**Kick-off: self-driving machine-tending robot**

Our field service teams keep customers' machine tools running, often through unmanned shifts. They need a robot that drives to a machine, parks and loads parts: a self-navigating base carrying a control cabinet, a six-axis collaborative arm and a two-finger gripper. We'll build 25 a year for our own fleet.

**Driving**
- At least 1.0 m/s; stops within 0.8 m once braking begins.
- Crosses floor steps of 6 mm.
- Body, with everything that sticks out but without the arm, at most 900 mm wide and 1,150 mm long. Whole robot at most 400 kg.
- Doesn't tip with the loaded arm stretched out to any side.

**Handling**
- 12 kg at the tool face, tool included.
- The wrist centre reaches 900 mm beyond the body's front, at work heights from 700 to 1,300 mm.
- Tool face to ISO 9409-1-50-4-M6, so that our other tools fit.
- Gripper: 125 N at each finger; flat and round parts up to 120 mm wide, and 4 kg held by friction.
- If power fails at standstill, the arm holds its load and the wrist sinks no more than 40 mm.

**Power and surroundings**
- It runs on our existing packs: 24 V, 72 Ah, 40 A (960 W), 320 x 200 x 218 mm, 19 kg, exchanged from outside.
- Indoors, with coolant mist and oily floors. Arm joints to IP54; no cables that can snag outside the arm.
- Emergency stops within reach on both sides and at the operator's panel.

**Making it**
We have machining, sheet metal, welding, painting and electrical assembly. Regular suppliers cover forging, casting, moulding, rubber, extrusion, springs, gears, printing, heat treatment and circuit boards.

# The design

**What the brief asks of the structure**

The worst static case is the arm stretched level. At the wrist centre the load would give 12 × 9.81 × 1.3 = 153 N m at the shoulder. With its centre about 200 mm beyond the tool face, and with the arm's own weight, that becomes about 303 N m, with 143 N m at the elbow and 43 N m at the wrist. These are estimates until the arm is weighed. The battery's 40 A is the other hard limit.

**1. Put the arm at the front edge**

The links are 636 and 558 mm, and the wrist adds 106 mm: 1,300 mm from shoulder axis to wrist centre. The arm stands 325 mm ahead of the datum, 183 mm behind the nose. An arm at the datum would reach only 1,300 − 508 = 792 mm past the nose, so it loses. The deck at 1,005 mm puts the shoulder at 1,195 mm. At a 700 mm work height, √(1300² − 495²) − 183 = 1,019 mm remains.

**2. Keep two driven wheels on the floor**

Two 200 mm wheels near mid-length drive and steer; four 125 mm swivel casters carry the corners. Rigidly mounted drive wheels would hang free over a 6 mm dip, so each sits on a sprung swing arm. Its 4° of travel over 128 mm gives 9 mm each way.

- The spring is pressed from 130 to 93 mm: 37 × 17.5 N/mm ≈ 650 N. The drive unit's weight brings the tyre load to about 745 N.
- Each gearmotor's 24 N m gives 240 N at the tread.
- The wheel trails its pivot, which lies 64 mm above the floor. Braking takes 240 × 64/128 = 120 N off the tyre; a pivot at axle height would take 188 N.
- A screw with a lock nut resets the spring by 8 mm, or 140 N, each way.

**3. Slot the base together; build the cabinet from tube**

The base has to wrap closely round battery, wheels and scanners. Laser-cut S235 plates, mostly 6 mm, are welded together; the main ones find their places by 20 mm tenons. A tube frame would need brackets for each of these units.

The cabinet is mostly open space under a concentrated load, so there box-section posts win. Under the arm lie a 12 mm aluminium deck, a 10 mm steel roof and a 20 mm tapped pad. Four M10 x 80 screws clamp the foot and riser through all of them. Eight M10 screws join cabinet and base.

**4. Three sizes of joint, not one**

One module for all six joints would simplify spares. But the large motor and reducer weigh 4.5 kg against 0.76 kg for the small. Three at the wrist would add 11.3 × 9.81 × 1.2 = 133 N m at the shoulder, which leaves nothing of its 433 N m peak to move with. So there are two large, one medium and three small modules:

| Joints | Motor | Rated / peak | Needed |
|---|---|---|---|
| J1, J2 | 750 W | 281 / 433 N m | 303 (J2) |
| J3 | 550 W | 140 / 204 N m | 143 |
| J4–J6 | 150 W | 38 / 70 N m | 43 (J4) |

All use hollow 100:1 strain wave reducers with crossed roller bearings. Housings are A356 castings. The links are drawn 6061 tubes welded between turned ends. If a brake slips, the upper tube (104 x 3 mm) sees 743,000/23,400 = 32 MPa, against a proof strength of about 115 MPa beside its welds.

Modules plug together by spigots, each clamped by sixteen radial screws under a rubber band. An outside flange would add at least a screw head's width all round. A dowel in a keyway sets each joint's zero.

**5. A brake that fits behind the motor**

A spring-driven pin enters a four-spoked star on the rotor; a disc brake would lengthen every module. The star sits on a slip ring, because a rigid catch would send the arm's whole momentum through the reducer. The large ring slips at 5.4 N m ± 10 %:

- low end: 5.4 × 0.9 × 100 = 486 N m, 1.6 times the load;
- high end: 5.4 × 1.1 × 100/0.8 = 743 N m, below the reducer's 841 N m.

More spokes would reduce sag, but the pin could then miss its gap at full speed.

**6. Fingers that close parallel, then wrap**

Jaws on a straight rail would need a rail longer than the 120 mm opening across the wrist. Pivoting five-bar fingers open to 140 mm from a body 78 mm wide. Springs hold each outer finger against a stop, so the pads stay parallel on parts that reach their outer 24 mm. Parts nearer the palm make the tips curl round them.

An M8 screw pulls a bronze crosshead with 1,520 N. Each finger gets 760 × 17/100 = 129 N, less friction. The screw locks itself, so a part stays held without power.

**7. One battery, two kinds of work**

Electronics that are always on take 171 W, or 7.8 A at 22 V. Driving brings the total to 39.5 A, arm work to 38.6 A. Both together would trip the pack, so the safety controller allows only one at a time.

The arm has a 48 V bus. Power and data run through the hollow joints, plugged at each drive board. A separate standby rail keeps logic and encoders alive during a stop and can free the brakes, but can't reach the motors.

**How the pieces are made**

- **Chassis, cabinet plates and covers:** laser cut, bent where needed, coated. No press tools at 25 sets a year.
- **Frame tubes:** sawn and welded; cover holes are drilled afterwards in one jig, free of weld distortion.
- **Housings and elbow:** sand cast with stock on machined faces. With 25 to 75 of a kind a year there are too few for dies.
- **Joint internals, riser and foot:** turned, then milled; seal sleeves, rotor shafts and star bores are ground.
- **Caps, guards and camera housing:** sintered PA12, which needs no mould.
- **Gripper links:** milled 6061, anodised.
- **Bought:** motors, reducers, bearings, brake solenoids, encoders, casters, scanners, controllers, switches and battery.

**Assembly and service**

1. Weld and coat the chassis; ream its pivots in line.
2. Fit drive units, casters, scanners and electronics, then skins, battery with its door, and lid.
3. Bolt on the welded cabinet; fit controller, backplate, deck and covers.
4. Build each motor cartridge, slide it into its housing, then add seal, output flange and board.
5. Thread the cables with their plugs on while joining the arm; close bands and caps.
6. Fit riser, foot, arm, coupling and gripper.

The battery slides out behind a latched rear door after two screws. A joint's drive board comes off under its cap, once the joint encoder ring is removed. Four screws free the gripper, whose power passes through spring contacts.

**Check against the brief**

- **Speed:** met at the 1.0 m/s cap below; the wheels could give 1.2 m/s.
- **Stopping:** to be tested. From 1.2 m/s, 480 N on 333 kg gives 0.5 m, but needs a friction of 0.38, and 0.53 with the wheel at the bottom of its travel. An oily floor may not give that. So the navigation core caps speed at 1.0 m/s: 333/(2 × 0.8) = 208 N then stop it in 0.8 m, at a friction of 0.15, or 0.20 with the wheel that low; both are to be tested on oil.
- **6 mm steps:** 9 mm of travel keeps the drive wheels on the floor; climbing a step from standstill, above all on oil, is to be tested.
- **Size:** met, 812 mm over the laser guards and 1,019 mm from nose to panel stop button.
- **Mass:** estimated at 322 kg; to be weighed.
- **Tipping:** met at rest, missed in motion. 288 × 9.81 × 0.19 = 537 N m resists 303 N m, though the drive wheels' springs may let the body lean within their travel. If a brake falls in at speed, its ring passes on up to 743 N m, more than the 537 N m. So the shoulder's speed must be capped as reach grows, at a value to be worked out from the weighed arm and then tested.
- **Reach:** met, 1,019 mm at the lowest work height.
- **12 kg:** met for short moves, within peak torque. Missed for continuous holding in the worst pose: shoulder, elbow and wrist exceed their ratings by 8, 2 and 13 %. So long waits are on the brakes, which the arm controller sets before a motor overheats. The wrist may sink 33 mm as the pins take the load, so the controller first moves it clear of the machine.
- **Power failure:** missed; to be tested with the motors shorted. Each joint may turn 0.9° before its pin bears, 33 mm in all at the wrist, and the falling arm may then slip on its rings and sink past 40 mm. A shoulder ring at its low end adds 303 × 0.0157/(486 − 303) = 0.026 rad, or 34 mm, and one at its high end still 303 × 0.0157/(743 − 303) = 0.011 rad, or 14 mm. So each drive board shorts its motor as power goes at standstill, to let the joint settle slowly on its pin; never at speed, where the motor's braking would add to the ring's and could take the reducer past its 841 N m. In a slipping stop, J1's bearing may briefly see more than its 450 N m tilt rating, and when J1's own ring slips, the bearings further out may pass theirs; to be tested. A joint whose maker won't allow this, 743 N m at J1, needs a larger reducer and housing.
- **Tool face:** met, for tools that have a hole for its 6 mm pin and clear the camera beside it. Whether the fleet's other tools do is still to be asked; one with a pin of its own needs this pin drawn out and its press-fit hole reamed to 6 H7.
- **Gripper:** width met, 140 mm. At rated torque a finger gives 129 N less the linkage's friction, with the motor's 2 N m peak in reserve; the 125 N are to be tested. At a friction of 0.4 the pads hold 2 × 125 × 0.4/(2 × 9.81) = 5 kg with a factor of two; 4 kg asks 0.31. Plain pads could float on coolant, so these have grooves across, 1 mm deep; whether wet parts then give the 0.31 is to be tested. Heavier parts need an enclosing grip or another tool.
- **Battery:** met, 39.5 A at most, at the price of never driving and handling together.
- **IP54:** lip seals, bands and gaskets are provided; to be tested.
- **Coolant mist in cabinet and base:** not shown. The filter fan draws shop air over the electronics, and the base is open underneath. What settles inside must be measured; if it is too much, a closed heat exchanger must replace the fan and its outlet filter, the cable opening between base and cabinet must be sealed, and the base's electronics need sealed housings.
- **Cables:** met along the arm; one short fixed elbow stands beside the foot, but the gripper's short lead runs openly about 14 mm off the tool flange. It could snag there, so it needs a guard, which isn't in the model yet.
- **Emergency stops:** one on each side and one on the panel. The side buttons sit in the cabinet's side panels, 826 mm above the floor: height met. In the base they would sit at only 290 mm, under the usual 600 mm. A collar sinks them by 19 mm, because their heads stand 32 mm high and the side lasers look along the panel 27.5 mm out. Their reach is to be tested.

The model that follows doesn't have the shoulder's speed cap yet. Its release waits for that cap, for the trials with shorted motors and on oily floors, and for the joints' bearings, the side buttons' reach, the grip on wet parts, the lead's guard and the electronics' protection from mist.

design.py (build123d, millimetres) builds the pieces and their assembly, and ends with product, the parts list, where each made piece names the folder of its shop programs. Its other words: bodies: what moves as one, the first standing still; joins: how the copies of a body hold; joints: a tree, each at 0 in the pose drawn; stops: copies that meet at the end of a range; loops: pins that close a linkage; couples: gears, screws, belts and cables; followers: pushed along until they touch; rolls: how it runs on the floor; springs: their two ends; cables: drawn only; order: each copy with the way it comes from, and how far; show: about six seconds of the product at work; along: threaded on before the wire is fixed; yearly: how many are made in a year; spec: the ratings, loads, sizes and flows of such a product; drives: what moves each axis; tools: tool points with their payload. Part 1 of 6:

FILE: design.py
"""Mobile manipulator: a self-navigating base, a steel control cabinet, a six-axis collaborative arm and a two-finger gripper."""
import math
from collections import defaultdict
from functools import partial
from types import SimpleNamespace as Sizes

from build123d import *


# ---------------------------------------------------------------- threads and fits
PITCH = {3: 0.5, 4: 0.7, 5: 0.8, 6: 1, 8: 1.25, 10: 1.5, 12: 1.75, 20: 1.5, 22: 1}
CLEAR = {3: 3.4, 4: 4.5, 5: 5.5, 6: 6.6, 8: 9, 10: 11}
SINK = 2.24  # ISO 10642 head, in screw diameters
FLOAT = {5: 6.5, 6: 7.5}  # holes of covers on the welded frame, under button heads
PILOT_PLAY, SOCKET_PLAY, CARRIER_PLAY, GLUE_PLAY, SLIDE, PRESS, SHAFT_PRESS, LEAD = 0.04, 0.1, 0.12, 0.06, 0.03, 0.02, 0.05, 0.5
PANEL_HOLE, PANEL_THREAD = 22.3, 22  # IEC 60947-5-1 panel devices

# ---------------------------------------------------------------- plan, shared by base and cabinet; x forward, y to the left
REAR, FRONT, HALF = -455, 488, 351
REAR_FLAT, REAR_SIDE, FRONT_FLAT, FRONT_SIDE = 186, -340, 195, 370  # where the four corner faces begin and end
CORNER_R, SHOULDER_R = 30, 85
SKIN = 2

# ---------------------------------------------------------------- base
SKIRT_Z, BASE_TOP, LID_T = 42, 383, 5
SKIN_TOP, SEAM = BASE_TOP - 1, 1.5
SLOT_LOW, SLOT_HIGH, SLOT_END, NOSE = 190, 218, 125, 508
RAKE = math.degrees(math.atan((NOSE - FRONT) / (BASE_TOP - SLOT_HIGH)))
AXLE_X, WHEEL_D, WHEEL_W, WHEEL_Y, HUB_D = -12, 200, 50, 310, 170
AXLE_Z = WHEEL_D / 2
DISC_Z, DISC_D, RING_D, RING_H, DISC_SCREW_R = 212, 184, 214, 8, 86
SIDE_HALF, SIDE_ARC = 231, 420  # the dark side skin: half length, radius of its ends
SIDE_SKIN_SCREWS = [(AXLE_X + dx, z) for dx in (-176, 176) for z in (63, 361)]
REAR_SKIN_SCREWS, UPPER_SKIN_SCREWS, LOWER_SKIN_SCREWS = [(-231, 63), (-231, 361)], [(208, 361), (237, 240)], [(208, 63), (237, 150)]
TAIL_SCREWS = [(135, 215), (50, 362)]  # y, z
NOSE_SCREW_Y, NOSE_SCREW_RISE, NOSE_TAB = 150, (27, 62), (76, 70, 5)
NOSE_NOTCH, TAIL_NOTCH = (125, 100, 85), (110, 95, 64)  # half width below and above, top
BAR_Z, BAR_H, TAIL_BAR, CORNER_BAR = 75, 22, 310, 150  # rear sensor bars
HATCH, HATCH_HOLE, HATCH_SCREW, HATCH_Z = (130, 48), (96, 36), 57, 315
BAY_HALF, BAY_LOW, BAY_HIGH, BAY_SKIN_HIGH = 110, 100, 322, 345
PLATE, FRAME_T, SHELF_T = 6, 5, 8  # chassis plates
WALL_Y, WALL_TOP, WALL_SLOT_X, LOAD_Y, LOAD_BAR = 120, 363, 300, 134, (840, 40, 15)
LOAD_BOLTS = [(x, y) for x in (-370, -245, 245, 370) for y in (-LOAD_Y, LOAD_Y)]
LID_SCREWS = [(x, y) for x in (-310, 0, 310) for y in (-LOAD_Y, LOAD_Y)]
HARNESS_AT, HARNESS = (60, -60), (180, 90)  # opening between base and cabinet
BULKHEAD_X, ARCH_HALF, ARCH_TOP = (-130, 136), 106, 335
# The plates find their places by tenons in mortises, all cut by the laser
TENON, TENON_PLAY, TENON_SUNK = 20, 0.2, 1
BATTERY_TRAY_TENONS, CORE_TRAY_TENONS, SCANNER_TRAY_TENONS, SHELF_TENONS = (-380, -200), (80, 330), (435,), ((-380, -200), (200, 400))  # x
INNER_TENONS, OUTER_TENONS, TAIL_TENONS = (75, 315), (150, 345), (82, 340)  # z: bulkhead in wall, bulkhead in side frame, wall in tail frame
FRAME_X = (-250, 255)
SHELF_Z, CEILING_Z, BRIDGE_Z, TRAY_Z, SCANNER_Z = 160, 222, 272, 46, 122  # undersides
CASTER_X, CASTER_Y, CASTER_D, CASTER_TRAIL, CASTER_BOLTS = (-275, 335), 226, 125, 35, (80, 60)
PIVOT_X, PIVOT_Z, PIVOT_D, PIVOT_TUBE, BUSH, LUG_Y = 116, 64, 16, (30, 20), (24, 2, 18), 270
PIVOT_GRIP, PIVOT_STUD, KEEPER_GRIP, KEEPER_STUD, KEEPER_HEAD, WELD_PLAY = 120, 18, 16, 13, 16, 0.5  # ISO 7379 shoulder screws
SWING_Y, SWING_T, SWING_TRAVEL, KEEPER_X, KEEPER_D = 262, 12, 4, -102, 10
GEARBOX_D, GEARBOX_PILOT, GEARBOX_PCD, HUB_FACE, HUB_WEB, HUB_PCD, HUB_PILOT = 96, 64, 80, 280, 12, 36, 20
SPRING_Y, SPRING_PAD_Z, SPRING, SPRING_SEAT = 220, 157, (5.5, 46, 8, 130), (50, 4, 33, 10, 12)  # wire, outside, coils, free
BRIDGE, PRELOAD_SCREW, PRELOAD_RANGE, PRELOAD_SOCKET = (50, 10), (10, 45), 8, 9  # the screw moves the spring's upper end so far each way
BATTERY, BATTERY_X, BATTERY_EARS = (320, 200, 218), -435, [(-80, 333), (80, 333)]
BATTERY_SOCKET, BATTERY_GUIDE, GUIDE_TAPER, BATTERY_BUFFER, BUFFER_Z = (25, 50, 50), (320, 12), (40, 10), (200, 8), 351
BATTERY_GRIP, BATTERY_BAR = (130, 90, 45), 18  # the pockets of its two handles, and their bars
PENDANT_PLATE, PENDANT_BACK = (60, 5), 30
DOOR_FOAM, HINGE_BAR, HANDLE_PLATE = 6, (236, 40, 5), (116, 40, 4)
RIVET_NUT = {5: (7, 10.5), 6: (9, 12)}  # hole and length as set
CORE, CORE_X, AMPLIFIER, AMPLIFIER_Z, SCANNER_X = (200, 200, 125), 235, (130, 66, 36), 306, 440
BATTERY_DOOR, BATTERY_LATCH_Z, BATTERY_HINGE_Z = (157, 95, 372), 294, (130, 300)  # half width, bottom, top
HINGE_R, HINGE_PIN, HINGE_L, HINGE_GAP, HINGE_OPEN, HINGE_FLAP, HINGE_SCREWS = 4, 5, 50, 7, 90, 3.5, [(20, -18), (20, 18)]

# ---------------------------------------------------------------- cabinet
DECK_TOP, DECK_T, ROOF_T, SOLE_T = 1005, 12, 10, 8
SOLE_TOP, ROOF_TOP = BASE_TOP + SOLE_T, DECK_TOP - DECK_T
ROOF_Z, COVER_LOW, COVER_HIGH = ROOF_TOP - ROOF_T, SOLE_TOP + 1, ROOF_TOP - 1
RAIL, RAIL_L, RAIL_Y, RAIL_SCREWS = 40, 600, 330, (-210, -70, 70, 210)  # 40 mm profile, slot 8
RAIL_Z = ROOF_TOP - RAIL
BOX, BOX_WALL, SIDE_POST_DEEP, POST_X, END_POST_Y, CROSS = 50, 3, 80, 297, 145, (40, 30)
PANEL_HALF, PANEL_LOW, PANEL_HIGH = 300, 397, 920
PANEL_SCREW_X, PANEL_SCREW_Z = 288, (410, 657, 905)
PULL_AT, PULL, PULL_HOLE = (5, 828), (98, 62), (86, 50)
POD_AT, POD_D, POD_H, POD_SCREW_R, POD_HOLE, LASER_SCREWS = (-218, 826), 94, 55, 41, 62, (92, 72)
POD_SLOT, POD_VIEW, LASER_FLANGE = 16, 120, (104, 94, 3)  # the slot's width, and its degrees each way from straight ahead
STOP_AT, STOP_HOLE, STOP_Y, STOP_PLATE, STOP_COLLAR = (190, 826), 66, 332, (80, 80, 3), (76, 70)  # the side stop buttons, sunk behind the panels
END_HALF, END_SCREW_Y, END_SCREW_Z = 150, 137, (410, 598, 965)
TAB, TAB_SCREW_GAP, COVER_SCREW_RISE = (130, 40, 6), 104, 21
HANDLE_Z, HANDLE_SPAN, HANDLE_OUT, HANDLE_D, ANTENNA_L = 910, 88, 42, 10, 86
LOW_ANTENNA = (112, 455)  # y, z on the rear cover
DOOR_HALF, DOOR_LOW, DOOR_HIGH, DOOR_DEEP, DOOR_OPENING, DOOR_HINGE_Y = 146, 622, 985, 19, (118, 655, 965), 85
DOOR_OPEN, QUADRANT_R, QUADRANT, QUADRANT_Y, QUADRANT_FOOT, EDGE_GUARD = 85, 125, (20, 5), 114, (100, 190), (208, 3.5, 1.5)
SCREEN_Z, SCREEN, SCREEN_HOLE, SCREEN_GLASS = 829, (236, 165), (197, 141), (154, 90)  # 7-inch panel
LOCK_Z, BUTTON_Z, BUTTON_Y, PANEL_STOP_Y = 945, 693, (100, 34, -32), -98
PORT_Z, PORT, PORT_HOLE, PORT_SCREWS, SOUNDER_Y = 505, (96, 92), (60, 60), (84, 76), -102
VENT, VENT_HOLE, VENT_Z = 148, 125, (520, 830)
DECK_SCREWS = ([(-413, y) for y in (-209, -120, 0, 120, 209)] + [(x, y) for x in (-178, 0, 178) for y in (-165, 0, 165)]
               + [(x, s * y) for x, y in ((-354, 293), (-316, 242), (318, 242), (318, 165), (371, 315), (454, 214)) for s in (-1, 1)])
PAD, STAY_X, STAY, BACKPLATE, BACKPLATE_Z, BACKPLATE_SLOT = (180, 240, 20), 205, (40, 6), (460, 460), 660, (100, 44)
DIN_Z, DIN_L, DIN_SCREW_X = (550, 780), 360, 172  # EN 60715 rail 35 x 7.5
ARM_CONTROLLER, ARM_CONTROLLER_Y = (423, 221, 241), 180
# What clips on the rails: rail, x, width, height, depth
DIN_UNITS = {"Main breaker": (0, 100, 36, 90, 70), "Control breaker": (0, 142, 18, 90, 70), "Contactor": (0, 55, 45, 85, 95), "DC converter": (0, -60, 50, 110, 110), "Terminal strip": (0, -125, 60, 55, 45),
             "Machine PLC": (1, -95, 130, 100, 71), "Safety PLC": (1, 20, 76, 110, 85), "Ethernet switch": (1, 88, 30, 110, 70), "Remote gateway": (1, 135, 42, 110, 90)}
CONTACTOR_PITCH = 55

# ---------------------------------------------------------------- arm
ARM_X, RISER_H, RISER_BORE, RISER_NOTCH = 325, 25, 130, (46, 19)
FOOT_Z = DECK_TOP + RISER_H
FOOT_D, FOOT_RIM, FOOT_CONE_D, FOOT_CONE_Z, FOOT_BORE, FOOT_PCD, FOOT_SCALLOP, FOOT_PILOT = 204, 14, 148, 58, 116, 180, 28, 3
RISER_DOWEL, RISER_DOWEL_R = (6, 40), 74.5
CONDUIT_Z, CONDUIT_FACE, CONDUIT_Y, CONDUIT_D, CONDUIT_BEND = 34, 80, 138, 24, 32
SHOULDER_H, UPPER_ARM, FOREARM, FLANGE_L = 165, 636, 558, 113
POSE = {"J1": -19, "J2": 15, "J3": -142, "J4": 130, "J5": 19, "J6": 3}  # from the arm standing upright
GAP, BAND_T, BAND_GRIP, HEAD_SUNK = 1, 1.2, 0.5, 0.4

# A module plugs into a socket, and is pressed home on its seat while its screws are tightened. A dowel in the spigot enters a keyway, which gives the joint its zero.
# Radial screws under a rubber band clamp the socket's wall on the spigot. Friction of 0.15 holds 1200, 850, 850 and 300 N at each;
# the worst screw sees 400, 260, 280 and 125 N with the rated load at full reach, and twice that while a brake slips.
#   row: from the mouth to screws and dowel. key: the dowel's diameter and length.
LARGE_SOCKET = Sizes(name="Large", outer=142, bore=128, depth=18, band=17, rim=9, row=9, key=(4, 10), screw=6, length=16, count=16)
MEDIUM_SOCKET = Sizes(name="Medium", outer=108, bore=96, depth=15, band=14, rim=8, row=7.5, key=(4, 10), screw=5, length=12, count=16)
FOREARM_SOCKET = Sizes(name="Forearm", outer=90, bore=78, depth=15, band=14, rim=8, row=7.5, key=(3, 8), screw=5, length=12, count=16)
SMALL_SOCKET = Sizes(name="Small", outer=84, bore=74, depth=10, band=9, rim=6, row=5, key=(3, 8), screw=3, length=10, count=16)

# Keyed plugs in their sockets on the drive boards, slim enough to be threaded through the joints: width, depth, height, pitch of the wires
PLUGS = {"Power plug": (10.2, 5.2, 18, 5), "Wrist power plug": (6, 5, 15, 2.5), "Data plug": (8.8, 4.2, 8, 0), "Brake plug": (3.8, 4.2, 8, 0),
         "Large motor plug": (21, 8.2, 22, 6.5), "Motor plug": (12.4, 5.2, 18, 3.5)}
PLUG_PINS = {"Power plug": (2, 1.8), "Wrist power plug": (2, 1.2), "Large motor plug": (3, 2.8), "Motor plug": (3, 1.8)}  # count, and their hole in the board
HEAVY_WIRE, LIGHT_WIRE = 2.6, 1.6  # PTFE wire of 2.5 and 0.75 mm2, for 32 and 12 A
ARM_BUS, WRIST_BUS = Sizes(plug="Power plug", wire=HEAVY_WIRE, data=3.4), Sizes(plug="Wrist power plug", wire=LIGHT_WIRE, data=2.8)

# The three sizes of joint. Heights run from the housing's output face toward the cap; the branch points to +y.
#   rim, cap: height and rise of the two slanted seams. out: diameter and face of the reducer's output. gear: the flexspline's diameter.
#   tilt: N m that the output bearing bears. flange: diameter, front and rear of the reducer's flange. seal: shaft, seat, width.
#   bolts: thread, length, count. out_bolts: thread, length, circle. dowel: diameter, length. web: front and rear. carrier: diameter, wall, end.
#   stator: outside, bore, front, rear. flat: depth of the flat under the wave generator. tube: diameter, wall. steady: the tube's rear bearing.
#   star: diameter, thickness. spoke: width. slip: N m at which the star slips on the shaft. hub, ring: diameters of the motor encoder.
#   solenoid: length, width, height. plunger: its length. shock: N m that the reducer bears in an emergency stop.
#   buses: toward the branch and toward the cable tube. sockets: radii of their plugs, and the distance between two. notch: for cables, in the board's rim.
#   torque: rated, as the motor gives it through 100:1 at 80 %, and peak, as the reducer bears it. amps: rated.
#   grams: output bearing's outer ring, circular spline, inner ring, flexspline, wave generator, stator, rotor.
LARGE = Sizes(name="Large", socket=LARGE_SOCKET, d=148, wall=5, axis=85, top=185, branch=95, blend=8, rim=(140, 30), cap=(156, 19), cap_r=8, cap_boss=12,
              size=32, out=(92, 6), gear=80, race=112, tilt=450, flange=(138, 34, 48), spline=(100, 60), seal=(120, 140, 12),
              pcd=125, bolts=(6, 35, 8), out_bolts=(8, 20, 72), dowel=(6, 14), web=(54, 68), carrier=(112, 63, 128), shield=5,
              bearing=("6806", 30, 42, 7), stator=(100, 60, 75, 121), flat=1, tube=(20, 1), steady=("6704", 20, 27, 4), hub=32, ring=44,
              star=(54, 3), spoke=4, slip=5.4, shock=841, solenoid=(26, 16, 13), plunger=15, stroke=3, standoff=16,
              buses=(ARM_BUS, ARM_BUS), sockets=(34, 38, 12), notch=16, plug="Large motor plug", wire=HEAVY_WIRE, lead_slot=(26, 11),
              watts=750, amps=17, torque=(281, 433), grams=(1000, 560, 940, 190, 250, 1250, 330))
MEDIUM = Sizes(name="Medium", socket=MEDIUM_SOCKET, d=120, wall=5, axis=64, top=152, branch=76, blend=4, rim=(113, 22), cap=(123, 16), cap_r=10, cap_boss=11,
               size=25, out=(60, 5), gear=60, race=85, tilt=156, flange=(107, 28, 39), spline=(76, 49), seal=(90, 110, 10),
               pcd=96, bolts=(5, 25, 8), out_bolts=(8, 16, 44), dowel=(4, 12), web=(44, 56), carrier=(86, 52, 99), shield=5,
               bearing=("6805", 25, 37, 7), stator=(74, 46, 63, 93), flat=1, tube=(17, 1), steady=("6703", 17, 23, 4), hub=27, ring=38,
               star=(44, 3), spoke=4, slip=2.6, shock=369, solenoid=(18, 15, 13), plunger=9, stroke=3, standoff=16,
               buses=(ARM_BUS, WRIST_BUS), sockets=(24, 30, 12), notch=16, plug="Motor plug", wire=HEAVY_WIRE, lead_slot=(16, 8),
               watts=550, amps=13, torque=(140, 204), grams=(490, 280, 285, 90, 120, 520, 140))
SMALL = Sizes(name="Small", socket=SMALL_SOCKET, d=90, wall=4, axis=49, top=119, branch=56, blend=2.5, rim=(88, 15), cap=(94, 12), cap_r=9, cap_boss=7,
              size=17, out=(44, 4), gear=44, race=63, tilt=64, flange=(79, 21, 29), spline=(54, 36), seal=(68, 82, 7),
              pcd=71, bolts=(3, 20, 6), out_bolts=(5, 12, 33), dowel=(3, 10), web=(33, 42), carrier=(62, 38, 71), shield=4,
              bearing=("6803", 17, 26, 5), stator=(50, 30, 47, 66), flat=0.6, tube=(12, 1), steady=("6701", 12, 18, 4), hub=21, ring=28,
              star=(31, 2), spoke=3, slip=0.8, shock=143, solenoid=(13, 13, 11), plunger=7, stroke=2, standoff=15,
              buses=(WRIST_BUS, WRIST_BUS), sockets=(17, 22, 10), notch=12, plug="Motor plug", wire=LIGHT_WIRE, lead_slot=(16, 7),
              watts=150, amps=4, torque=(38, 70), grams=(230, 125, 95, 40, 50, 170, 45))
RATIO, CAP_WALL, LIP, BOARD_T, RING_T, RING_HUB, RING_AIR, OUTPUT_BOLTS = 100, 2.5, 2, 1.6, 3, 5, 2.5, 8
BRAKE_PIN, BRAKE_PLUNGER, BRAKE_SPRING, SPOKE_ANGLE, SOLENOID_EAR, SEAL_CASE_GRIP, SEAL_LIP_GRIP = 4, 5.5, 1.5, 45, 2.5, 0.3, 0.6  # the spring in N
COIL_VOLTS, COIL_OHMS, COIL_PULSE, COIL_HOLD = 12, 50, 0.1, 8  # the brake coil gets the full 48 V for so many seconds, and is then chopped down to so many volts
SEAL_LIP, SLEEVE_WALL, SLEEVE_LEAD = 0.7, 2, 2  # the lip's place in the seal's width, as DIN 3760 seals have it
POST_ANGLE, STANDOFF_ANGLE, SOLENOID_ANGLE, PLUG_ANGLE, SET_SCREW_ANGLE, LEAD_ANGLE = 15, 60, 120, 240, 285, 322
HUB_SEAT, HUB_LIP, HUB_AIR, SLIP_RING_T, BEARING_PLAY, BEARING_FLOAT, CAP_FOAM, CAP_FOAM_GAP = 3, 1, 1.5, 1, 0.02, 0.3, 2, 1.4
for j in (LARGE, MEDIUM, SMALL):
    j.bore, j.shaft, j.race_w = j.d - 2 * j.wall, j.bearing[1], j.bearing[3]
    j.front_race, j.shield_top = j.carrier[1] + LIP, j.carrier[2] + j.shield
    j.rear_race = j.shield_top - LIP - j.race_w
    j.board, j.standoff_r, j.lead_r = j.shield_top + j.standoff, (j.carrier[0] + j.stator[0]) / 4, (j.stator[0] + j.stator[1]) / 4
    j.steady_z, j.tube_end = j.board - HUB_AIR - j.steady[3], j.board + BOARD_T + RING_AIR + RING_T + RING_HUB
    j.shaft_nose, j.shaft_end, j.ring_z = j.flange[2] - 4, j.steady_z - HUB_LIP, j.board - RING_AIR - RING_T
    j.star_z, j.post = j.shield_top + 3, j.top - j.cap_boss - j.web[1]
    j.cable_r, j.board_d, j.notch_r = (j.carrier[0] + j.bore) / 4, j.bore - 6, j.bore / 2 - 6
    j.seat, j.tube_bore, j.roller = j.flange[0] + 0.2, j.tube[0] - 2 * j.tube[1], round((j.race - j.out[0]) / 8)
    j.hub_z, j.journal, j.wave_seat = j.rear_race + j.race_w + 0.5, j.shaft - 1 + SHAFT_PRESS, j.shaft - 1 - SLIDE
    j.cup, j.parting, j.seal_floor = j.flange[1] - 7, (j.flange[1] + j.flange[2]) / 2, LEAD + j.seal[2]
    j.pin_z, j.sleeve_bore, j.sleeve_end = j.star_z - j.shield_top + j.star[1] / 2, j.seal[0] - 2 * SLEEVE_WALL, j.seal_floor + SLEEVE_LEAD
    j.sunk = j.solenoid[2] / 2 - j.pin_z

UPPER_Y = LARGE.branch + GAP + LARGE.axis
ELBOW_Y, ELBOW_Z, ELBOW_WALL = 66, 74, 8  # the elbow's two mouths, from where its axes cross
ELBOW_SECTIONS = (MEDIUM_SOCKET.outer, 112, 111, 103, FOREARM_SOCKET.outer)  # diameters, evenly spaced round the bend
FORE_Y = UPPER_Y - MEDIUM.axis - GAP - ELBOW_Y
WRIST = SMALL.branch + GAP + SMALL.axis
UPPER_TUBE, UPPER_FLARES, FORE_TUBE, FORE_FLARES, TUBE_SPIGOT = (104, 3), (140, 40), (80, 2.5), (130, 40), 12  # drawn tubes between turned flares, the welds dressed flush
TOOL_D, TOOL_BORE, TOOL_FLOOR, TOOL_RING, TOOL_NOSE, TOOL_FLAT, TOOL_PORT_Z = 88, 64, 96, (98, 107, 78), 63, 41, 78
TOOL_PCD, TOOL_PILOT, TOOL_DOWEL = 50, 31.5, 6  # ISO 9409-1-50-4-M6
TOOL_BUTTONS, TOOL_SOCKETS, TOOL_BOARD, TOOL_BOARD_SCREW = (-125, 55), (180, -155), (52, 8), 12  # degrees; the gripper's socket and a capped spare
M8_COLLAR, M8_NOSE, CAMERA_PLUG = (11, 2), 8, (10, 22)  # IEC 61076-2-104 connectors
LED_T, LED_LEAD_Z = 1.5, 102.5
CAMERA_Y, CAMERA_SCREW_X, CAMERA_NECK, CAMERA_FACE = 80, 12, (40, 32), (48, 52, 18)  # behind the wrist
CAMERA_ROWS = [(56, 34, 38), (60, 49, 54), (72, 59, 65), (95, 62, 68), (125, 61, 66), (160, 56, 60)]  # height, width, depth
CAMERA_SEAM, CAMERA_KEY = (105, 1, 0.6), (16, 2, 1.2)  # height, width, depth; diameter, thickness, how far it is let in

# ---------------------------------------------------------------- gripper; z from the tool flange, the fingers open along x
GRIP_D, COUPLING_H, GRIP_PCD, GRIP_TOP = 75, 14, 65, 45
COUPLING_FLOOR, COUPLING_PILOT, COUPLING_ROOM, GRIP_BORE, GRIP_FLOOR = 5, 5, (16, 10), 55, 41  # room round screws and dowel
HEAD_T, HEAD_SLOT, HEAD_TOP, PALM = 30, (21, 59, 96), 100, (38, 24, 5)
HEAD_OUTLINE = [(30, GRIP_TOP), (39, 62), (39, 79), (22, HEAD_TOP)]
HEAD_SCREWS, PALM_SCREW_X = (42, 12), 11
# Each finger is a five-bar. Springs hold the outer finger against a stop in its knuckle, so the pads close parallel.
# They stay parallel on a part that reaches their outer 24 mm. One that bears only nearer the palm, or on the inner link, makes the tips curl and draws it into an enclosing grip.
OUTER_PIVOT, INNER_PIVOT, LINK_L, LINK_R, OPEN_ANGLE, CLOSED_ANGLE = (31, 72), (13, 78), 100, 5.5, 43, -1.2
KNUCKLE_T, CURL_PIN, STOP_PIN, NOSE_R, NOSE_DIP, PIN_D, FORK = 10, (34, -4), (24, 3), 17, -40, 5, 10.6
CURL, CURL_SPRING, CURL_SPRING_FITTED, CURL_SPRING_Y = 18, (0.5, 4, 10, 17), 13, 2.4  # wire, outside, coils, free
OUTER_W, INNER_W, TIP_W, TIP_L, TIP_FACE, PAD_T, PAD_L = 24, 39, 24, 76, 9, 2, 62
CROSSHEAD, CROSSHEAD_PLAY, SLIDE_BLOCK, SLOT_ROOT = (46, 8, 10), 0.1, (10, 8, 5), 7  # length, and height under and over the slots
KNUCKLE_BORE, KNUCKLE_COLLAR, KNUCKLE_PLAY, DRIVE_PIN_L = 7, 10, 0.2, 20
GRIP_MOTOR, GRIP_OUTPUT, GRIP_MOTOR_SCREW_R = (53, 35), (20, 8), 23.5
GRIP_SCREW, GRIP_SCREW_ENDS, GRIP_HEXAGON, GRIP_COLLAR, THRUST = 8, (35, 90), 6, (20, 3), (21, 4, 1)  # the thrust bearings: outside, height, washer
GRIP_TIP, TIP_BUSH = (5, 9.5), 7  # the screw's journal in the head's roof: diameter, length; its bush's outside
CONTACT_POCKET, CONTACT_PLATE, LEAD_SLOT, LEAD_D, LEAD_Z = (24, -3), (20, 1.6), (6, 1.5), 2.5, 3.6  # pocket and slot: width, floor
GRIP_DOWEL, GRIP_DOWEL_R = (4, 10), 32.75
LAMP_D, LAMP_Z = 5, 20


# ================================================================ modelling helpers
UP, DOWN = (Align.CENTER, Align.CENTER, Align.MIN), (Align.CENTER, Align.CENTER, Align.MAX)
CUT, KEEP = Mode.SUBTRACT, Mode.INTERSECT
SIDES, FLIP = (-1, 1), Rot(180, 0, 0)


def polar(r, angle):
    return r * math.cos(math.radians(angle)), r * math.sin(math.radians(angle))


def circle_of(r, count, start=0.0):
    return [polar(r, start + 360 * k / count) for k in range(count)]


def grid(w, h, x=0.0, y=0.0):
    return [(x + a * w / 2, y + b * h / 2) for a in SIDES for b in SIDES]


def facing(at, normal, x=None):
    """A place whose z axis is the normal."""
    return Location(Plane(origin=at, x_dir=x, z_dir=normal))


def broken(points):
    """Corners (r, z), with a chamfer where a third number gives its size."""
    out = []
    for before, p, after in zip(points[-1:] + points[:-1], points, points[1:] + points[:1]):
        ends = [(Vector(*q[:2]) - Vector(*p[:2])).normalized() * p[2] + Vector(*p[:2]) for q in (before, after)] if len(p) > 2 else [Vector(*p)]
        out += [(v.X, v.Y) for v in ends]
    return out


def half_section(*points):
    """The sketch that a turned piece is revolved from: corners as (diameter, z, chamfer)."""
    with BuildSketch(Plane.XZ) as sketch:
        Polygon(*broken([(p[0] / 2, *p[1:]) for p in points]), align=None)
    return sketch.sketch


def rod(d, z0, z1, mode=Mode.ADD):
    with Locations((0, 0, z0)):
        Cylinder(d / 2, z1 - z0, align=UP, mode=mode)


def block(w, h, z0, z1, mode=Mode.ADD):
    with Locations((0, 0, z0)):
        Box(w, h, z1 - z0, align=UP, mode=mode)


def drill(d, depth):
    rod(d, -depth, 0, CUT)


def tap(d, depth):
    """A blind thread, with the tap drill three pitches deeper."""
    drill(d, depth)
    drill(d - PITCH[d], depth + 3 * PITCH[d])


def ream(d, depth):
    """A blind dowel hole, with the pilot drill a millimetre deeper."""
    drill(d, depth)
    drill(round(d) - 0.3, depth + 1)


def countersink(d, depth):
    head = SINK * d
    drill(CLEAR[d], depth)
    with Locations((0, 0, 1)):
        Cone(d / 2, head / 2 + 1, (head - d) / 2 + 1, align=DOWN, mode=CUT)


def holes(d, points):
    with Locations(*points):
        Circle(d / 2, mode=CUT)


def window(x0, x1, y0, y1, r):
    with Locations(((x0 + x1) / 2, (y0 + y1) / 2)):
        RectangleRounded(abs(x1 - x0), abs(y1 - y0), r, mode=CUT)


def span(x0, x1, y0, y1, mode=Mode.ADD):
    with Locations(((x0 + x1) / 2, (y0 + y1) / 2)):
        Rectangle(abs(x1 - x0), abs(y1 - y0), mode=mode)


def make_ring(outer, inner, z0, z1):
    """A plain ring: bearing ring, magnet, band, tube, washer."""
    with BuildPart() as ring:
        rod(outer, z0, z1)
        rod(inner, z0, z1, CUT)
    return ring.part


def make_screw(standard, d, length):
    """Socket screws and tapping screws; the face that bears on the work is z = 0, or the top of a countersunk head."""
    with BuildPart() as screw:
        if standard == "ISO4762":
            head = {3: 5.5, 4: 7, 5: 8.5, 6: 10, 8: 13, 10: 16}[d]
            top, crown = d, [(d, 0), (head, 0), (head, d, d / 10)]
        elif standard == "ISO10642":
            top, crown = 0, [(d, -(SINK - 1) * d / 2), (SINK * d, 0)]
        else:
            head, top = (1.9 * d, 0.55 * d) if standard == "ISO7380" else (5.5, 2.4)
            crown = [(d, 0), (head, 0), (head, 0.15 * top), (0.8 * head, 0.65 * top), (0.5 * head, top)]
        revolve(half_section((0, -length), (d, -length, d / 10), *crown, (0, top)), Axis.Z)
        with BuildSketch(Plane.XY.offset(top)):
            RegularPolygon(0.4 * d if standard == "ISO4762" else 0.3 * d, 6, major_radius=False)
        extrude(amount=-0.4 * d, mode=CUT)
    return screw.part


def make_set_screw(d, length):
    with BuildPart() as screw:
        revolve(half_section((0, -length), (d, -length, 0.12 * d), (d, 0), (0, 0)), Axis.Z)
        with BuildSketch():
            RegularPolygon(d / 4, 6, major_radius=False)
        extrude(amount=-d / 2, mode=CUT)
    return screw.part


def make_pin(d, length):
    with BuildPart() as pin:
        revolve(half_section((0, 0), (d, 0, d / 10), (d, length, d / 10), (0, length)), Axis.Z)
    return pin.part


# ================================================================ arm: sockets
def ring_screws(k, d):
    """The radial screws of a socket, on the diameter d. The socket's mouth is z = 0, and it opens toward +z."""
    return [Rot(0, 0, (n + 0.5) * 360 / k.count) * Pos(d / 2, 0, -k.row) * Rot(0, 90, 0) for n in range(k.count)]


def screw_seat(k):
    return k.outer - 2 * BAND_T - 2 * HEAD_SUNK


def key_place(k, d):
    """Where the socket's dowel crosses the diameter d, midway between two screws."""
    return Pos(d / 2, 0, -k.row) * Rot(0, 90, 0)


def keyway(k):
    """Width and depth."""
    return k.key[0] + PILOT_PLAY, k.row + k.key[0] / 2 + 0.5


def cut_socket(k, mouth):
    """Band seat, bore, keyway and countersunk holes."""
    width, depth = keyway(k)
    with Locations(mouth):
        add(make_ring(k.outer + 6, k.outer - 2 * BAND_T, -k.band, 0), mode=CUT)
        add(revolve(half_section((0, 0), (k.bore + 2 * LEAD, 0), (k.bore, -LEAD), (k.bore, -k.depth), (0, -k.depth)), Axis.Z, mode=Mode.PRIVATE), mode=CUT)
    with Locations(mouth * Pos(k.bore / 2, 0)):
        block(k.outer - k.bore, width, -depth, 0, CUT)
    with Locations(*[mouth * p for p in ring_screws(k, screw_seat(k))]):
        countersink(k.screw, (k.outer - k.bore) / 2)


def tap_spigot(k, mouth):
    with Locations(*[mouth * p for p in ring_screws(k, k.bore + 1)]):
        drill(k.screw, k.rim + 1.5)
    with Locations(mouth * key_place(k, k.bore + 1)):
        drill(k.key[0] - PRESS, k.rim + 1.5)


def make_band(k):
    """Smaller than its seat, so that it is stretched over the screws' heads."""
    return make_ring(k.outer, k.outer - 2 * (BAND_T + BAND_GRIP), -k.band, 0)


# ================================================================ arm: joint modules
def branch_mouth(j):
    return facing((0, j.branch, j.axis), (0, 1, 0), (1, 0, 0))


def slant(j, cut, shift=0.0):
    """The plane on which housing, trim ring and cap meet: highest over the branch."""
    height, rise = cut
    return Plane(origin=(0, 0, height + shift), x_dir=(1, 0, 0), z_dir=(0, -rise, j.d / 2))


def reducer_bolts(j):
    count = j.bolts[2]
    return circle_of(j.pcd / 2, count, POST_ANGLE + 120 + 180 / count)


def post_places(j):
    return circle_of(j.pcd / 2, 3, POST_ANGLE)


def standoff_places(j):
    return circle_of(j.standoff_r, 3, STANDOFF_ANGLE)


def solenoid_place(j):
    return Rot(0, 0, SOLENOID_ANGLE) * Pos(j.star[0] / 2 + 2 + j.solenoid[0] / 2, 0, j.shield_top)


def solenoid_ears(j):
    return [(-1, s * (j.solenoid[1] / 2 + 3.2)) for s in SIDES]


def housing_bore(j):
    """The stepped bore from the output face to the cap, as (diameter, z); the first step is the seal's seat, H8 to DIN 3760."""
    return [(j.seal[1] + 2 * LEAD, 0), (j.seal[1], LEAD), (j.seal[1], j.seal_floor), (j.seat, j.seal_floor), (j.seat, j.web[0]),
            (j.carrier[0] + 2 * LEAD, j.web[0]), (j.carrier[0], j.web[0] + LEAD), (j.carrier[0], j.web[1]), (j.bore, j.web[1]), (j.bore, j.top)]


def housing_skin(j, front=0.0, rear=0.0, side=0.0):
    """Barrel and blended branch, longer at each end by the stock given."""
    with BuildPart() as skin:
        with Locations(Rot(0, 0, -90)):
            rod(j.d, -front, j.top + rear)
        with BuildSketch(Plane(origin=(0, 0, j.axis), x_dir=(0, 0, -1), z_dir=(0, 1, 0))):
            Circle(j.socket.outer / 2)
        extrude(amount=j.branch + side)
        fillet([e for e in skin.edges() if e.geom_type == GeomType.BSPLINE], j.blend)
    return skin.part


def branch_room(j, past=0.0):
    """The cored way through the branch; the barrel's wall goes on round the reducer."""
    with BuildPart() as room:
        with Locations(branch_mouth(j)):
            rod(j.socket.bore - 10, -j.branch, past)
        rod(j.d - 1, -1, j.web[1] + 3, CUT)
    return room.part


def make_housing(j):
    with BuildPart() as housing:
        add(housing_skin(j))
        split(bisect_by=slant(j, j.rim), keep=Keep.BOTTOM)
        revolve(half_section((0, 0), *housing_bore(j), (0, j.top)), Axis.Z, mode=CUT)
        add(branch_room(j), mode=CUT)
        cut_socket(j.socket, branch_mouth(j))
        with Locations(*reducer_bolts(j)):
            rod(j.bolts[0], *j.web, CUT)
        with Locations(*post_places(j)):
            rod(3, *j.web, CUT)
    return housing.part


def make_trim_ring(j):
    """Bonded to the cap, and pressed on the gasket; a lip on each side centres it."""
    with BuildPart() as ring:
        for d, low, high in ((j.d, CAP_FOAM_GAP, 0), (j.bore - 0.6, -3, 0), (j.d - 2 * CAP_WALL - 0.6, CAP_FOAM_GAP, 2)):
            band = Solid.make_cylinder(d / 2, j.top)
            band = split(band, slant(j, j.rim, low), Keep.TOP, mode=Mode.PRIVATE)
            add(split(band, slant(j, j.cap, high), Keep.BOTTOM, mode=Mode.PRIVATE))
        rod(j.bore - 3.6, 0, j.top, CUT)
    return ring.part


def make_cap_gasket(j):
    """Lies on the housing's slanted rim, and is squeezed by a third."""
    stretch = math.hypot(j.rim[1], j.d / 2) / (j.d / 2)
    with BuildPart() as gasket:
        with BuildSketch():
            for r, mode in ((j.d / 2 - 0.5, Mode.ADD), (j.bore / 2 + 0.5, CUT)):
                Ellipse(r, r * stretch, mode=mode)
        extrude(amount=CAP_FOAM)
    return gasket.part


def make_cap(j):
    with BuildPart() as cap:
        rod(j.d, j.axis, j.top)
        fillet(cap.edges().sort_by(Axis.Z)[-1], j.cap_r)
        inside = Solid.make_cylinder(j.d / 2 - CAP_WALL, j.top - CAP_WALL)
        add(inside.fillet(j.cap_r - CAP_WALL, [inside.edges().sort_by(Axis.Z)[-1]]), mode=CUT)
        with Locations(*post_places(j)):
            rod(10, j.top - j.cap_boss, j.top - 1.5)
            rod(6.6, j.top - j.cap_boss + CAP_WALL, j.top, CUT)
            rod(CLEAR[3], j.axis, j.top, CUT)
        add(make_ring(j.pcd - 10, j.pcd - 13, j.top - 0.8, j.top), mode=CUT)  # groove round the crown
        split(bisect_by=slant(j, j.cap), keep=Keep.TOP)
    return cap.part


def output_bolts(j):
    return circle_of(j.out_bolts[2] / 2, OUTPUT_BOLTS)


def output_dowel(j):
    return polar(j.out_bolts[2] / 2 + 2.5, 180 / OUTPUT_BOLTS)


def make_output_flange(j):
    k, face = j.socket, j.out[1]
    spigot, end, pilot, seat, step = k.bore - SOCKET_PLAY, -GAP - k.depth, j.tube[0] + 8 - PILOT_PLAY, j.tube[0] + SLIDE, j.sleeve_bore - GLUE_PLAY
    with BuildPart() as flange:
        revolve(half_section((spigot - 2 * k.rim, end, LEAD), (spigot, end, LEAD), (spigot, 0, 0.3), (step, 0), (step, face, LEAD), (pilot, face),
                             (pilot, face + 8, LEAD), (seat, face + 8, LEAD), (seat, 1), (j.tube_bore, 1), (j.tube_bore, -GAP, 0.8), (spigot - 2 * k.rim, -GAP)), Axis.Z)
        with Locations(*output_bolts(j)):
            rod(CLEAR[j.out_bolts[0]], -GAP, face, CUT)
        with Locations(output_dowel(j)):
            rod(j.dowel[0] + SLIDE, -GAP, face, CUT)
        tap_spigot(k, Pos(0, 0, -GAP))
    return flange.part


def sleeve_land(j):
    """Diameters and heights of the ground face, which ends in a 15 degree lead-in."""
    d = j.seal[0]
    return (d - 0.6, 0), (d, 0.3), (d, j.seal_floor), (d - 1.1, j.sleeve_end)


def make_seal_sleeve(j):
    """The lip seal's land, hardened and plunge ground. It is bonded on the output flange, and reaches over the bearing's fixed ring."""
    with BuildPart() as sleeve:
        revolve(half_section((j.sleeve_bore, 0), *sleeve_land(j), (j.sleeve_bore, j.sleeve_end)), Axis.Z)
    return sleeve.part


def make_cable_tube(j):
    """Bonded in the output flange, and steadied just under its encoder ring by a ball bearing in the encoder hub."""
    return make_ring(j.tube[0] - BEARING_PLAY, j.tube_bore, 1, j.tube_end)


def make_encoder_hub(j):
    """Sits on the rotor shaft's end, with the motor's encoder ring outside and the cable tube's bearing inside."""
    seat, race, low, top = j.journal + SLIDE, j.steady[2] + BEARING_PLAY, j.shaft_end - HUB_SEAT, j.steady_z + j.steady[3]
    lip = min(j.shaft - 1, j.steady[2]) - 1.5
    with BuildPart() as hub:
        revolve(half_section((seat, low, 0.3), (j.hub + 4, low, 0.3), (j.hub + 4, j.ring_z), (j.hub, j.ring_z), (j.hub, top, 0.3), (race, top, 0.3),
                             (race, j.steady_z), (lip, j.steady_z), (lip, j.shaft_end), (seat, j.shaft_end)), Axis.Z)
    return hub.part


def make_carrier(j):
    outer, wall, end = j.carrier
    race, stator = j.bearing[2] + BEARING_PLAY, j.stator[0] + GLUE_PLAY
    with BuildPart() as carrier:
        revolve(half_section((j.spline[0], j.flange[2], LEAD), (j.flange[0] - 0.5, j.flange[2], LEAD), (j.flange[0] - 0.5, j.web[0], LEAD), (outer - CARRIER_PLAY, j.web[0]),
                             (outer - CARRIER_PLAY, end, LEAD), (stator, end, LEAD), (stator, j.stator[2]), (stator - 4, j.stator[2]), (stator - 4, j.front_race + j.race_w),
                             (race, j.front_race + j.race_w, 0.3), (race, j.front_race), (race - 3, j.front_race), (race - 3, wall), (j.spline[0], wall)), Axis.Z)
        with Locations(*reducer_bolts(j)):
            rod(CLEAR[j.bolts[0]], j.flange[2], j.web[0], CUT)
        with Locations(*[(*p, end) for p in standoff_places(j)]):
            tap(3, 7)
    return carrier.part


def lead_slot_place(j):
    return Pos(*polar(j.lead_r, LEAD_ANGLE), j.shield_top) * Rot(0, 0, LEAD_ANGLE + 90)


def solenoid_pocket(j):
    """Open at the shield's rim; its walls take the star's blow on the pin."""
    length, width, _ = j.solenoid
    with BuildSketch(Plane(solenoid_place(j))) as pocket:
        with Locations((3, 0)):
            RectangleRounded(length + 11, width + 0.2, 2.6)
    return pocket.sketch


def make_shield(j):
    """Closes the motor, and carries its rear bearing and the brake solenoid."""
    outer, _, end = j.carrier
    race, pilot, lip = j.bearing[2] + BEARING_PLAY, j.stator[0] + GLUE_PLAY - PILOT_PLAY, j.shield_top - LIP + BEARING_FLOAT
    with BuildPart() as shield:
        revolve(half_section((race, j.rear_race, 0.3), (race + 6, j.rear_race, 0.3), (race + 6, end - 1.5), (pilot, end - 1.5, LEAD), (pilot, end), (outer - 0.4, end),
                             (outer - 0.4, j.shield_top, LEAD), (race - 3, j.shield_top), (race - 3, lip), (race, lip)), Axis.Z)
        with Locations(*standoff_places(j)):
            rod(CLEAR[3], end - 1.5, j.shield_top, CUT)
        with BuildSketch(Plane(lead_slot_place(j))):  # passes the motor's plug
            SlotOverall(*j.lead_slot)
        extrude(amount=-j.shield - 1.5, mode=CUT)
        extrude(solenoid_pocket(j), -j.sunk, mode=CUT)
        with Locations(*[solenoid_place(j) * Pos(*p) for p in solenoid_ears(j)]):
            drill(3, j.shield + 1.5)
    return shield.part


def wave_flat(j):
    """From the axis to the flat that drives the wave generator."""
    return (j.shaft - 1) / 2 - j.flat


def make_rotor_shaft(j):
    d, ends, bore, nose = j.shaft, j.journal, j.tube[0] + 1, j.shaft_nose
    first, last, low, high = j.front_race + j.race_w, j.rear_race, j.stator[2] + 3, j.stator[3] - 3
    with BuildPart() as shaft:
        revolve(half_section((bore, nose), (j.wave_seat, nose, 0.3), (j.wave_seat, j.spline[1]), (d + 0.01, j.spline[1], 0.3), (d + 0.01, first), (d + 2, first), (d + 2, low - 2),
                             (d + 7, low - 2), (d + 7, low), (d + 4 - GLUE_PLAY, low), (d + 4 - GLUE_PLAY, high, 0.3), (d + 2, high), (d + 2, last), (d + 0.01, last),
                             (d + 0.01, last + j.race_w - 0.5, 0.3), (ends, last + j.race_w - 0.5), (ends, j.shaft_end, 0.3), (bore, j.shaft_end)), Axis.Z)
        with Locations((wave_flat(j) + 2, 0)):
            block(4, d, nose, j.spline[1], CUT)
    return shaft.part


def star_bore(j):
    return j.shaft - 1 + 2 * SLIP_RING_T


def make_brake_star(j):
    """Four thin spokes. At full speed a gap takes 5.9, 3.8 or 3.5 ms to pass, and the pin needs 3.7, 3 or 2.2 ms for its whole stroke.
    The spokes' flanks are straight, so that the pin bears on its side and is not pushed out."""
    hub, top, root = j.shaft + 5, j.star_z + j.star[1], j.star[0] / 2 - j.stroke - 1.5
    with BuildPart() as star:
        revolve(half_section((star_bore(j), j.hub_z, 0.3), (hub, j.hub_z, 0.3), (hub, j.star_z), (j.star[0], j.star_z), (j.star[0], top), (star_bore(j), top)), Axis.Z)
        with BuildSketch(Plane.XY.offset(j.star_z).rotated((0, 0, SOLENOID_ANGLE + SPOKE_ANGLE))) as gaps:
            Circle(j.star[0])
            Circle(root, mode=CUT)
            with PolarLocations(0, 2, angular_range=180):
                Rectangle(3 * j.star[0], j.spoke, mode=CUT)
            fillet([v for v in gaps.vertices() if math.hypot(v.X, v.Y) < j.star[0] / 2], 2.1)
        extrude(amount=j.star[1], mode=CUT)
    return star.part


def make_tolerance_ring(j):
    """Each star is tried on the bench, and slips within 10 % of its figure. At the low end that is 1.6 times what the arm and its rated load ask at full reach
    (303, 143 and 43 N m); at the high end, with the gear's loss, the reducer sees 743, 358 and 110 N m, less than it bears in an emergency stop."""
    return make_ring(star_bore(j) + SHAFT_PRESS, j.shaft - 1, j.hub_z, j.star_z + j.star[1])


def board_notches(j):
    """Round notches for the cap's posts, the through cables, and the motor's and the brake's leads: x, y, diameter. The board comes off with no lead unthreaded."""
    return [(*p, 9) for p in post_places(j)] + [(*polar(j.notch_r, angle), j.notch) for angle in (90, LEAD_ANGLE)]


def make_drive_board(j):
    with BuildPart() as board:
        with BuildSketch():
            Circle(j.board_d / 2)
            holes(j.tube[0] + 2, [(0, 0)])
            holes(3.2, standoff_places(j))
            for x, y, d in board_notches(j):
                holes(d, [(x, y)])
            for piece, place in board_sockets(j).values():
                if piece in PLUG_PINS:
                    holes(PLUG_PINS[piece][1], [tuple((place * Pos(x, 0)).position)[:2] for x in pin_places(piece)])
        extrude(amount=BOARD_T)
    return board.part


def pin_places(piece):
    count, pitch = PLUG_PINS[piece][0], PLUGS[piece][3]
    return [(k - (count - 1) / 2) * pitch for k in range(count)]


def board_sockets(j):
    """The plugs on a drive board, by their use: piece and place."""
    top, (branch, tube, pitch) = Pos(0, 0, j.board + BOARD_T), j.sockets
    sockets = {"motor": (j.plug, top * Rot(0, 0, PLUG_ANGLE - 90) * Pos(0, j.lead_r)),
               "brake": ("Brake plug", top * Rot(0, 0, LEAD_ANGLE - 90) * Pos(0, j.notch_r - j.notch / 2 - 6.5))}
    for way, row, bus in zip(("branch", "tube"), (top * Pos(0, branch), top * Pos(tube, 0) * Rot(0, 0, 90)), j.buses):
        sockets[way + " power"], sockets[way + " data"] = (bus.plug, row * Pos(-pitch / 2, 0)), ("Data plug", row * Pos(pitch / 2, 0))
    return sockets


# ---------------------------------------------------------------- bought parts of a joint
def roller_row(j, d):
    """The crossed rollers are drawn as a ridge on the inner ring, which runs in the outer ring's V groove."""
    middle = (j.out[1] + j.cup) / 2
    return [(d, middle - j.roller), (d + 2 * j.roller, middle), (d, middle + j.roller)]


def make_output_bearing_outer(j):
    bore, face, (outer, front, _) = j.out[0] + 0.4, j.out[1], j.flange
    with BuildPart() as ring:
        revolve(half_section((bore, face + 1), *roller_row(j, bore), (bore, j.parting), (outer, j.parting), (outer, front), (j.race, front), (j.race, face + 1, LEAD)), Axis.Z)
        with Locations(*reducer_bolts(j)):
            rod(CLEAR[j.bolts[0]], front, j.parting, CUT)
    return ring.part


def make_output_bearing_inner(j):
    d, face = j.out
    with BuildPart() as ring:
        revolve(half_section((j.tube[0] + 8, face, LEAD), (d, face), *roller_row(j, d), (d, j.cup), (j.tube[0] + 8, j.cup)), Axis.Z)
        with Locations(*output_bolts(j)):
            rod(j.out_bolts[0], face, face + j.out_bolts[1] - 3, CUT)
        with Locations(output_dowel(j)):
            rod(j.dowel[0] - PRESS, face, j.dowel[1] - GAP, CUT)
    return ring.part


def make_circular_spline(j):
    bore, pilot, (outer, _, rear) = j.gear + 0.4, j.spline[0] - PILOT_PLAY, j.flange
    with BuildPart() as spline:
        revolve(half_section((bore, j.parting), (outer, j.parting), (outer, rear), (pilot, rear), (pilot, j.spline[1], LEAD), (bore, j.spline[1])), Axis.Z)
        with Locations(*reducer_bolts(j)):
            rod(CLEAR[j.bolts[0]], j.parting, rear, CUT)
    return spline.part


def make_flexspline(j):
    d = j.gear
    with BuildPart() as cup:
        revolve(half_section((j.tube[0] + 8, j.cup), (d, j.cup, 1), (d, j.spline[1]), (d - 2, j.spline[1]), (d - 2, j.cup + 3, 1), (j.tube[0] + 8, j.cup + 3)), Axis.Z)
    return cup.part


def make_lip_seal(j):
    """Pressed into the housing's mouth as far as a shoulder, closed face outward; its lip runs on the output flange's sleeve."""
    case, lip, edge = j.seal[1] + SEAL_CASE_GRIP, j.seal[0] - SEAL_LIP_GRIP, LEAD + SEAL_LIP * j.seal[2]
    with BuildPart() as seal:
        revolve(half_section((case, LEAD), (case, j.seal_floor, 0.3), (case - 4, j.seal_floor), (case - 4, LEAD + 1.5), (lip + 5, LEAD + 1.5), (lip + 5, edge + 1.2),
                             (lip + 2.4, edge + 1.2), (lip, edge), (lip + 2, edge - 2.5), (lip + 2, LEAD)), Axis.Z)
    return seal.part


def make_cable_bush(hole, length):
    """Lines each mouth of a cable tube. It is split, and goes in round the cables; the split is left out"""
    d = hole - GLUE_PLAY
    with BuildPart() as bush:
        revolve(half_section((d - 1.4, -length), (d, -length, 0.3), (d, 0), (d + 2, 0), (d + 2, 1), (d - 1.4, 1, 0.8)), Axis.Z)
    return bush.part


def make_slot_edging(j):
    """Lines the shield's slot, once the motor's plug is through. The joint of its two ends is left out"""
    length, width = j.lead_slot
    with BuildPart() as edging:
        for grow, height in ((-GLUE_PLAY, -j.shield), (2, 1)):
            with BuildSketch():
                SlotOverall(length + grow, width + grow)
                SlotOverall(length - 1.4, width - 1.4, mode=CUT)
            extrude(amount=height)
    return edging.part


def make_wave_generator(j):
    """Its H7 bore slides onto the rotor shaft, and has a flat."""
    with BuildPart() as wave:
        with BuildSketch(Plane.XY.offset(j.shaft_nose)):
            Circle((j.shaft - 1) / 2)
            span(wave_flat(j) + SLIDE, j.shaft, -j.shaft, j.shaft, CUT)
        bore = extrude(amount=j.spline[1] - j.shaft_nose, mode=Mode.PRIVATE)
        rod(j.gear - 2.4, j.shaft_nose, j.spline[1])
        add(bore, mode=CUT)
    return wave.part

def make_stator(j):
    outer, bore, low, high = j.stator
    with BuildPart() as stator:
        revolve(half_section((bore, low), (outer, low, LEAD), (outer, high - 3), (outer - 4, high - 3), (outer - 4, high, 1), (bore + 3, high), (bore + 3, high - 3), (bore, high - 3)), Axis.Z)
    return stator.part


def make_rotor(j):
    return make_ring(j.stator[1] - 1, j.shaft + 4, j.stator[2] + 3, j.stator[3] - 3)


def make_bearing_ring(bearing, outer, ridge=0):
    """A row of balls is drawn as a ridge of this height on the inner ring."""
    _, bore, d, w = bearing
    land = bore + 0.32 * (d - bore) + 0.4 * outer
    balls = [(land, w / 2 - ridge), (land + 2 * ridge, w / 2 - ridge / 2), (land + 2 * ridge, w / 2 + ridge / 2), (land, w / 2 + ridge)] if ridge else []
    with BuildPart() as ring:
        revolve(half_section((land, 0), *balls, (land, w), *([(d, w, 0.3), (d, 0, 0.3)] if outer else [(bore, w), (bore, 0)])), Axis.Z)
    return ring.part


def make_motor_encoder(j):
    return make_ring(j.ring, j.hub + GLUE_PLAY, 0, RING_T)


def encoder_screw(j):
    return facing(((j.tube[0] - BEARING_PLAY) / 2 + 4, 0, RING_T + RING_HUB / 2), (1, 0, 0))


def make_joint_encoder(j):
    """A set screw holds its hub on the cable tube, so that it comes off again to free the drive board."""
    d, top = j.tube[0], RING_T + RING_HUB
    with BuildPart() as ring:
        revolve(half_section((d, 0), (d + 10, 0), (d + 10, RING_T), (d + 8, RING_T), (d + 8, top), (d, top)), Axis.Z)
        with Locations(encoder_screw(j)):
            rod(3, -5, 1, CUT)
    return ring.part


def brake_pin_place(j):
    """On the solenoid's front; z points at the brake star."""
    return facing((-j.solenoid[0] / 2, 0, j.pin_z), (-1, 0, 0))


def make_solenoid(j):
    """Over-excited with 48 V, a hot coil pulls 3.7, 2.3 or 2.9 N across the open gap. It then holds on 1.3 W."""
    length, width, height = j.solenoid
    with BuildPart() as solenoid:
        block(length, width, -j.sunk, height - j.sunk)
        chamfer(solenoid.edges().filter_by(Axis.Z).group_by(Axis.X)[-1], 1.5)
        with Locations((-1, 0)):
            block(6, width + 12.4, 0, SOLENOID_EAR)
        with Locations(*solenoid_ears(j)):
            rod(CLEAR[3], 0, SOLENOID_EAR, CUT)
        with Locations(brake_pin_place(j)):
            rod(BRAKE_PIN + 0.1, -2, 0, CUT)
            rod(BRAKE_PLUNGER + 0.1, -2 - j.stroke - j.plunger, -2, CUT)
    return solenoid.part


def make_brake_pin(j):
    """Held back while the coil is fed; without current the solenoid's spring drives it between the brake star's spokes."""
    shoulder = -2 - j.stroke
    back = shoulder - j.plunger
    with BuildPart() as pin:
        revolve(half_section((0, back), (BRAKE_PLUNGER, back), (BRAKE_PLUNGER, shoulder), (BRAKE_PIN, shoulder), (BRAKE_PIN, 1.5, 0.3), (0, 1.5)), Axis.Z)
    return pin.part


def make_standoff(length, stud):
    """Hexagon spacer, M3 male and female."""
    with BuildPart() as standoff:
        with BuildSketch():
            RegularPolygon(2.5, 6, major_radius=False)
        extrude(amount=length)
        rod(3, -stud, 0)
        rod(3, length - 8, length, CUT)
    return standoff.part


def make_plug(name):
    """A socket with its plug in; two bevelled corners key it."""
    w, d, h, _ = PLUGS[name]
    with BuildPart() as plug:
        block(w, d, 0, h)
        chamfer(plug.edges().filter_by(Axis.Z).group_by(Axis.X)[0], 1)
    return plug.part


# ================================================================ arm: foot, tubes, elbow and tool flange
FOOT_H = SHOULDER_H - LARGE.axis - GAP
FOOT_BOLTS, FOOT_DOWELS, DOWEL_OUT = circle_of(FOOT_PCD / 2, 4, 45), circle_of(RISER_DOWEL_R, 2, 45), (RISER_DOWEL[1] - RISER_H) / 2
CONDUIT_PORT = facing((0, CONDUIT_FACE, CONDUIT_Z), (0, 1, 0), (1, 0, 0))


def make_riser():
    with BuildPart() as riser:
        revolve(half_section((RISER_BORE, 0, LEAD), (FOOT_D, 0, LEAD), (FOOT_D, RISER_H, LEAD), (RISER_BORE, RISER_H, LEAD)), Axis.Z)
        with PolarLocations(0, 2, angular_range=180):
            block(FOOT_D + 2, RISER_NOTCH[0], 0, RISER_NOTCH[1], CUT)
        with Locations(*FOOT_BOLTS):
            rod(CLEAR[10], 0, RISER_H, CUT)
        with Locations(*FOOT_DOWELS):
            rod(RISER_DOWEL[0] - PRESS, 0, RISER_H, CUT)
    return riser.part


def make_foot():
    k, pilot = LARGE_SOCKET, RISER_BORE - 0.1
    with BuildPart() as foot:
        revolve(half_section((FOOT_BORE, -FOOT_PILOT), (pilot, -FOOT_PILOT, LEAD), (pilot, 0), (FOOT_D, 0, LEAD), (FOOT_D, FOOT_RIM), (FOOT_CONE_D, FOOT_CONE_Z),
                             (FOOT_CONE_D, FOOT_H - k.band, 1.5), (k.outer, FOOT_H - k.band), (k.outer, FOOT_H), (FOOT_BORE, FOOT_H)), Axis.Z)
        cut_socket(k, Pos(0, 0, FOOT_H))
        with Locations(*FOOT_BOLTS):
            rod(FOOT_SCALLOP, FOOT_RIM, FOOT_H, CUT)
            rod(CLEAR[10], 0, FOOT_RIM, CUT)
        with Locations(*[Pos(*p) * FLIP for p in FOOT_DOWELS]):
            ream(RISER_DOWEL[0] + SLIDE, DOWEL_OUT + 1)
        with Locations(CONDUIT_PORT):
            rod(CONDUIT_D + 2, 0, 30, CUT)
            drill(20, 26)
    return foot.part


def make_conduit():
    """Elbow fitting that takes the arm's cables from the foot down through the deck."""
    reach, drop = CONDUIT_Y - CONDUIT_FACE, CONDUIT_Z + RISER_H + DECK_T
    with BuildPart() as conduit:
        with BuildLine() as way:
            FilletPolyline((0, 0, 0), (0, 0, reach), (0, drop, reach), radius=CONDUIT_BEND)
        with BuildSketch():
            Circle(CONDUIT_D / 2)
        sweep(path=way.line)
        rod(20, -12, 0)
        with BuildLine() as bore:
            FilletPolyline((0, 0, -12), (0, 0, reach), (0, drop, reach), radius=CONDUIT_BEND)
        with BuildSketch(Plane.XY.offset(-12)):
            Circle(8)
        sweep(path=bore.line, mode=CUT)
    return conduit.part


def make_tube_end(k, tube, length):
    """Plugs into a socket at z = 0, and flares down to the tube that is welded on."""
    d, wall = tube
    spigot, end, collar, lap = k.bore - SOCKET_PLAY, LEAD - k.depth, 6, d - 2 * wall - 0.2
    neck = spigot - 2 * k.rim
    throat = lap - 2 * wall
    with BuildPart() as fitting:
        with BuildSketch(Plane.XZ):
            with BuildLine():
                Polyline((k.outer / 2, collar), (k.outer / 2, 0), (spigot / 2, 0), (spigot / 2, end + LEAD), (spigot / 2 - LEAD, end), (neck / 2, end))
                Polyline((neck / 2, end), (neck / 2, collar + 12), (throat / 2, 0.75 * length), (throat / 2, length + TUBE_SPIGOT))
                Polyline((throat / 2, length + TUBE_SPIGOT), (lap / 2 - LEAD, length + TUBE_SPIGOT), (lap / 2, length + TUBE_SPIGOT - LEAD), (lap / 2, length), (d / 2, length))
                TangentArc((d / 2, length), (k.outer / 2, collar), tangent=(0, -1))
            make_face()
        revolve(axis=Axis.Z)
        tap_spigot(k, Pos())
    return fitting.part


UPPER_TUBE_L = UPPER_ARM - LARGE.branch - MEDIUM.branch - sum(UPPER_FLARES)
FORE_TUBE_L = FOREARM - ELBOW_Z - SMALL.branch - sum(FORE_FLARES)


def make_arm_tube(tube, length):
    return make_ring(tube[0], tube[0] - 2 * tube[1], 0, length)


ELBOW_MOUTHS = [(MEDIUM_SOCKET, facing((0, ELBOW_Y, 0), (0, 1, 0), (1, 0, 0))), (FOREARM_SOCKET, Pos(0, 0, ELBOW_Z))]


def elbow_body(less=0.0, past=0.0):
    """Round sections that fan from J3's flange to the forearm; thinner by less a side, and longer at both mouths by past."""
    (big, first), (small, last) = ELBOW_MOUTHS
    y, z, a, b = ELBOW_Y - big.band, ELBOW_Z - small.band, big.outer / 2, small.outer / 2
    sections = []
    for n, d in enumerate(ELBOW_SECTIONS):
        c, s = polar(1, 90 * n / (len(ELBOW_SECTIONS) - 1))
        throat, across = Vector(0, y - (y - b) * s, z - (z - a) * c), Vector(0, s, c)
        sections.append(Plane(origin=throat - across * d / 2, x_dir=across, z_dir=across.cross(Vector(-1, 0, 0))) * Wire.make_circle(d / 2 - less))
    with BuildPart() as body:
        add(Solid.make_loft(sections))
        for k, mouth in ELBOW_MOUTHS:
            with Locations(mouth):
                rod(k.outer - 2 * less, -k.band, past)
    return body.part
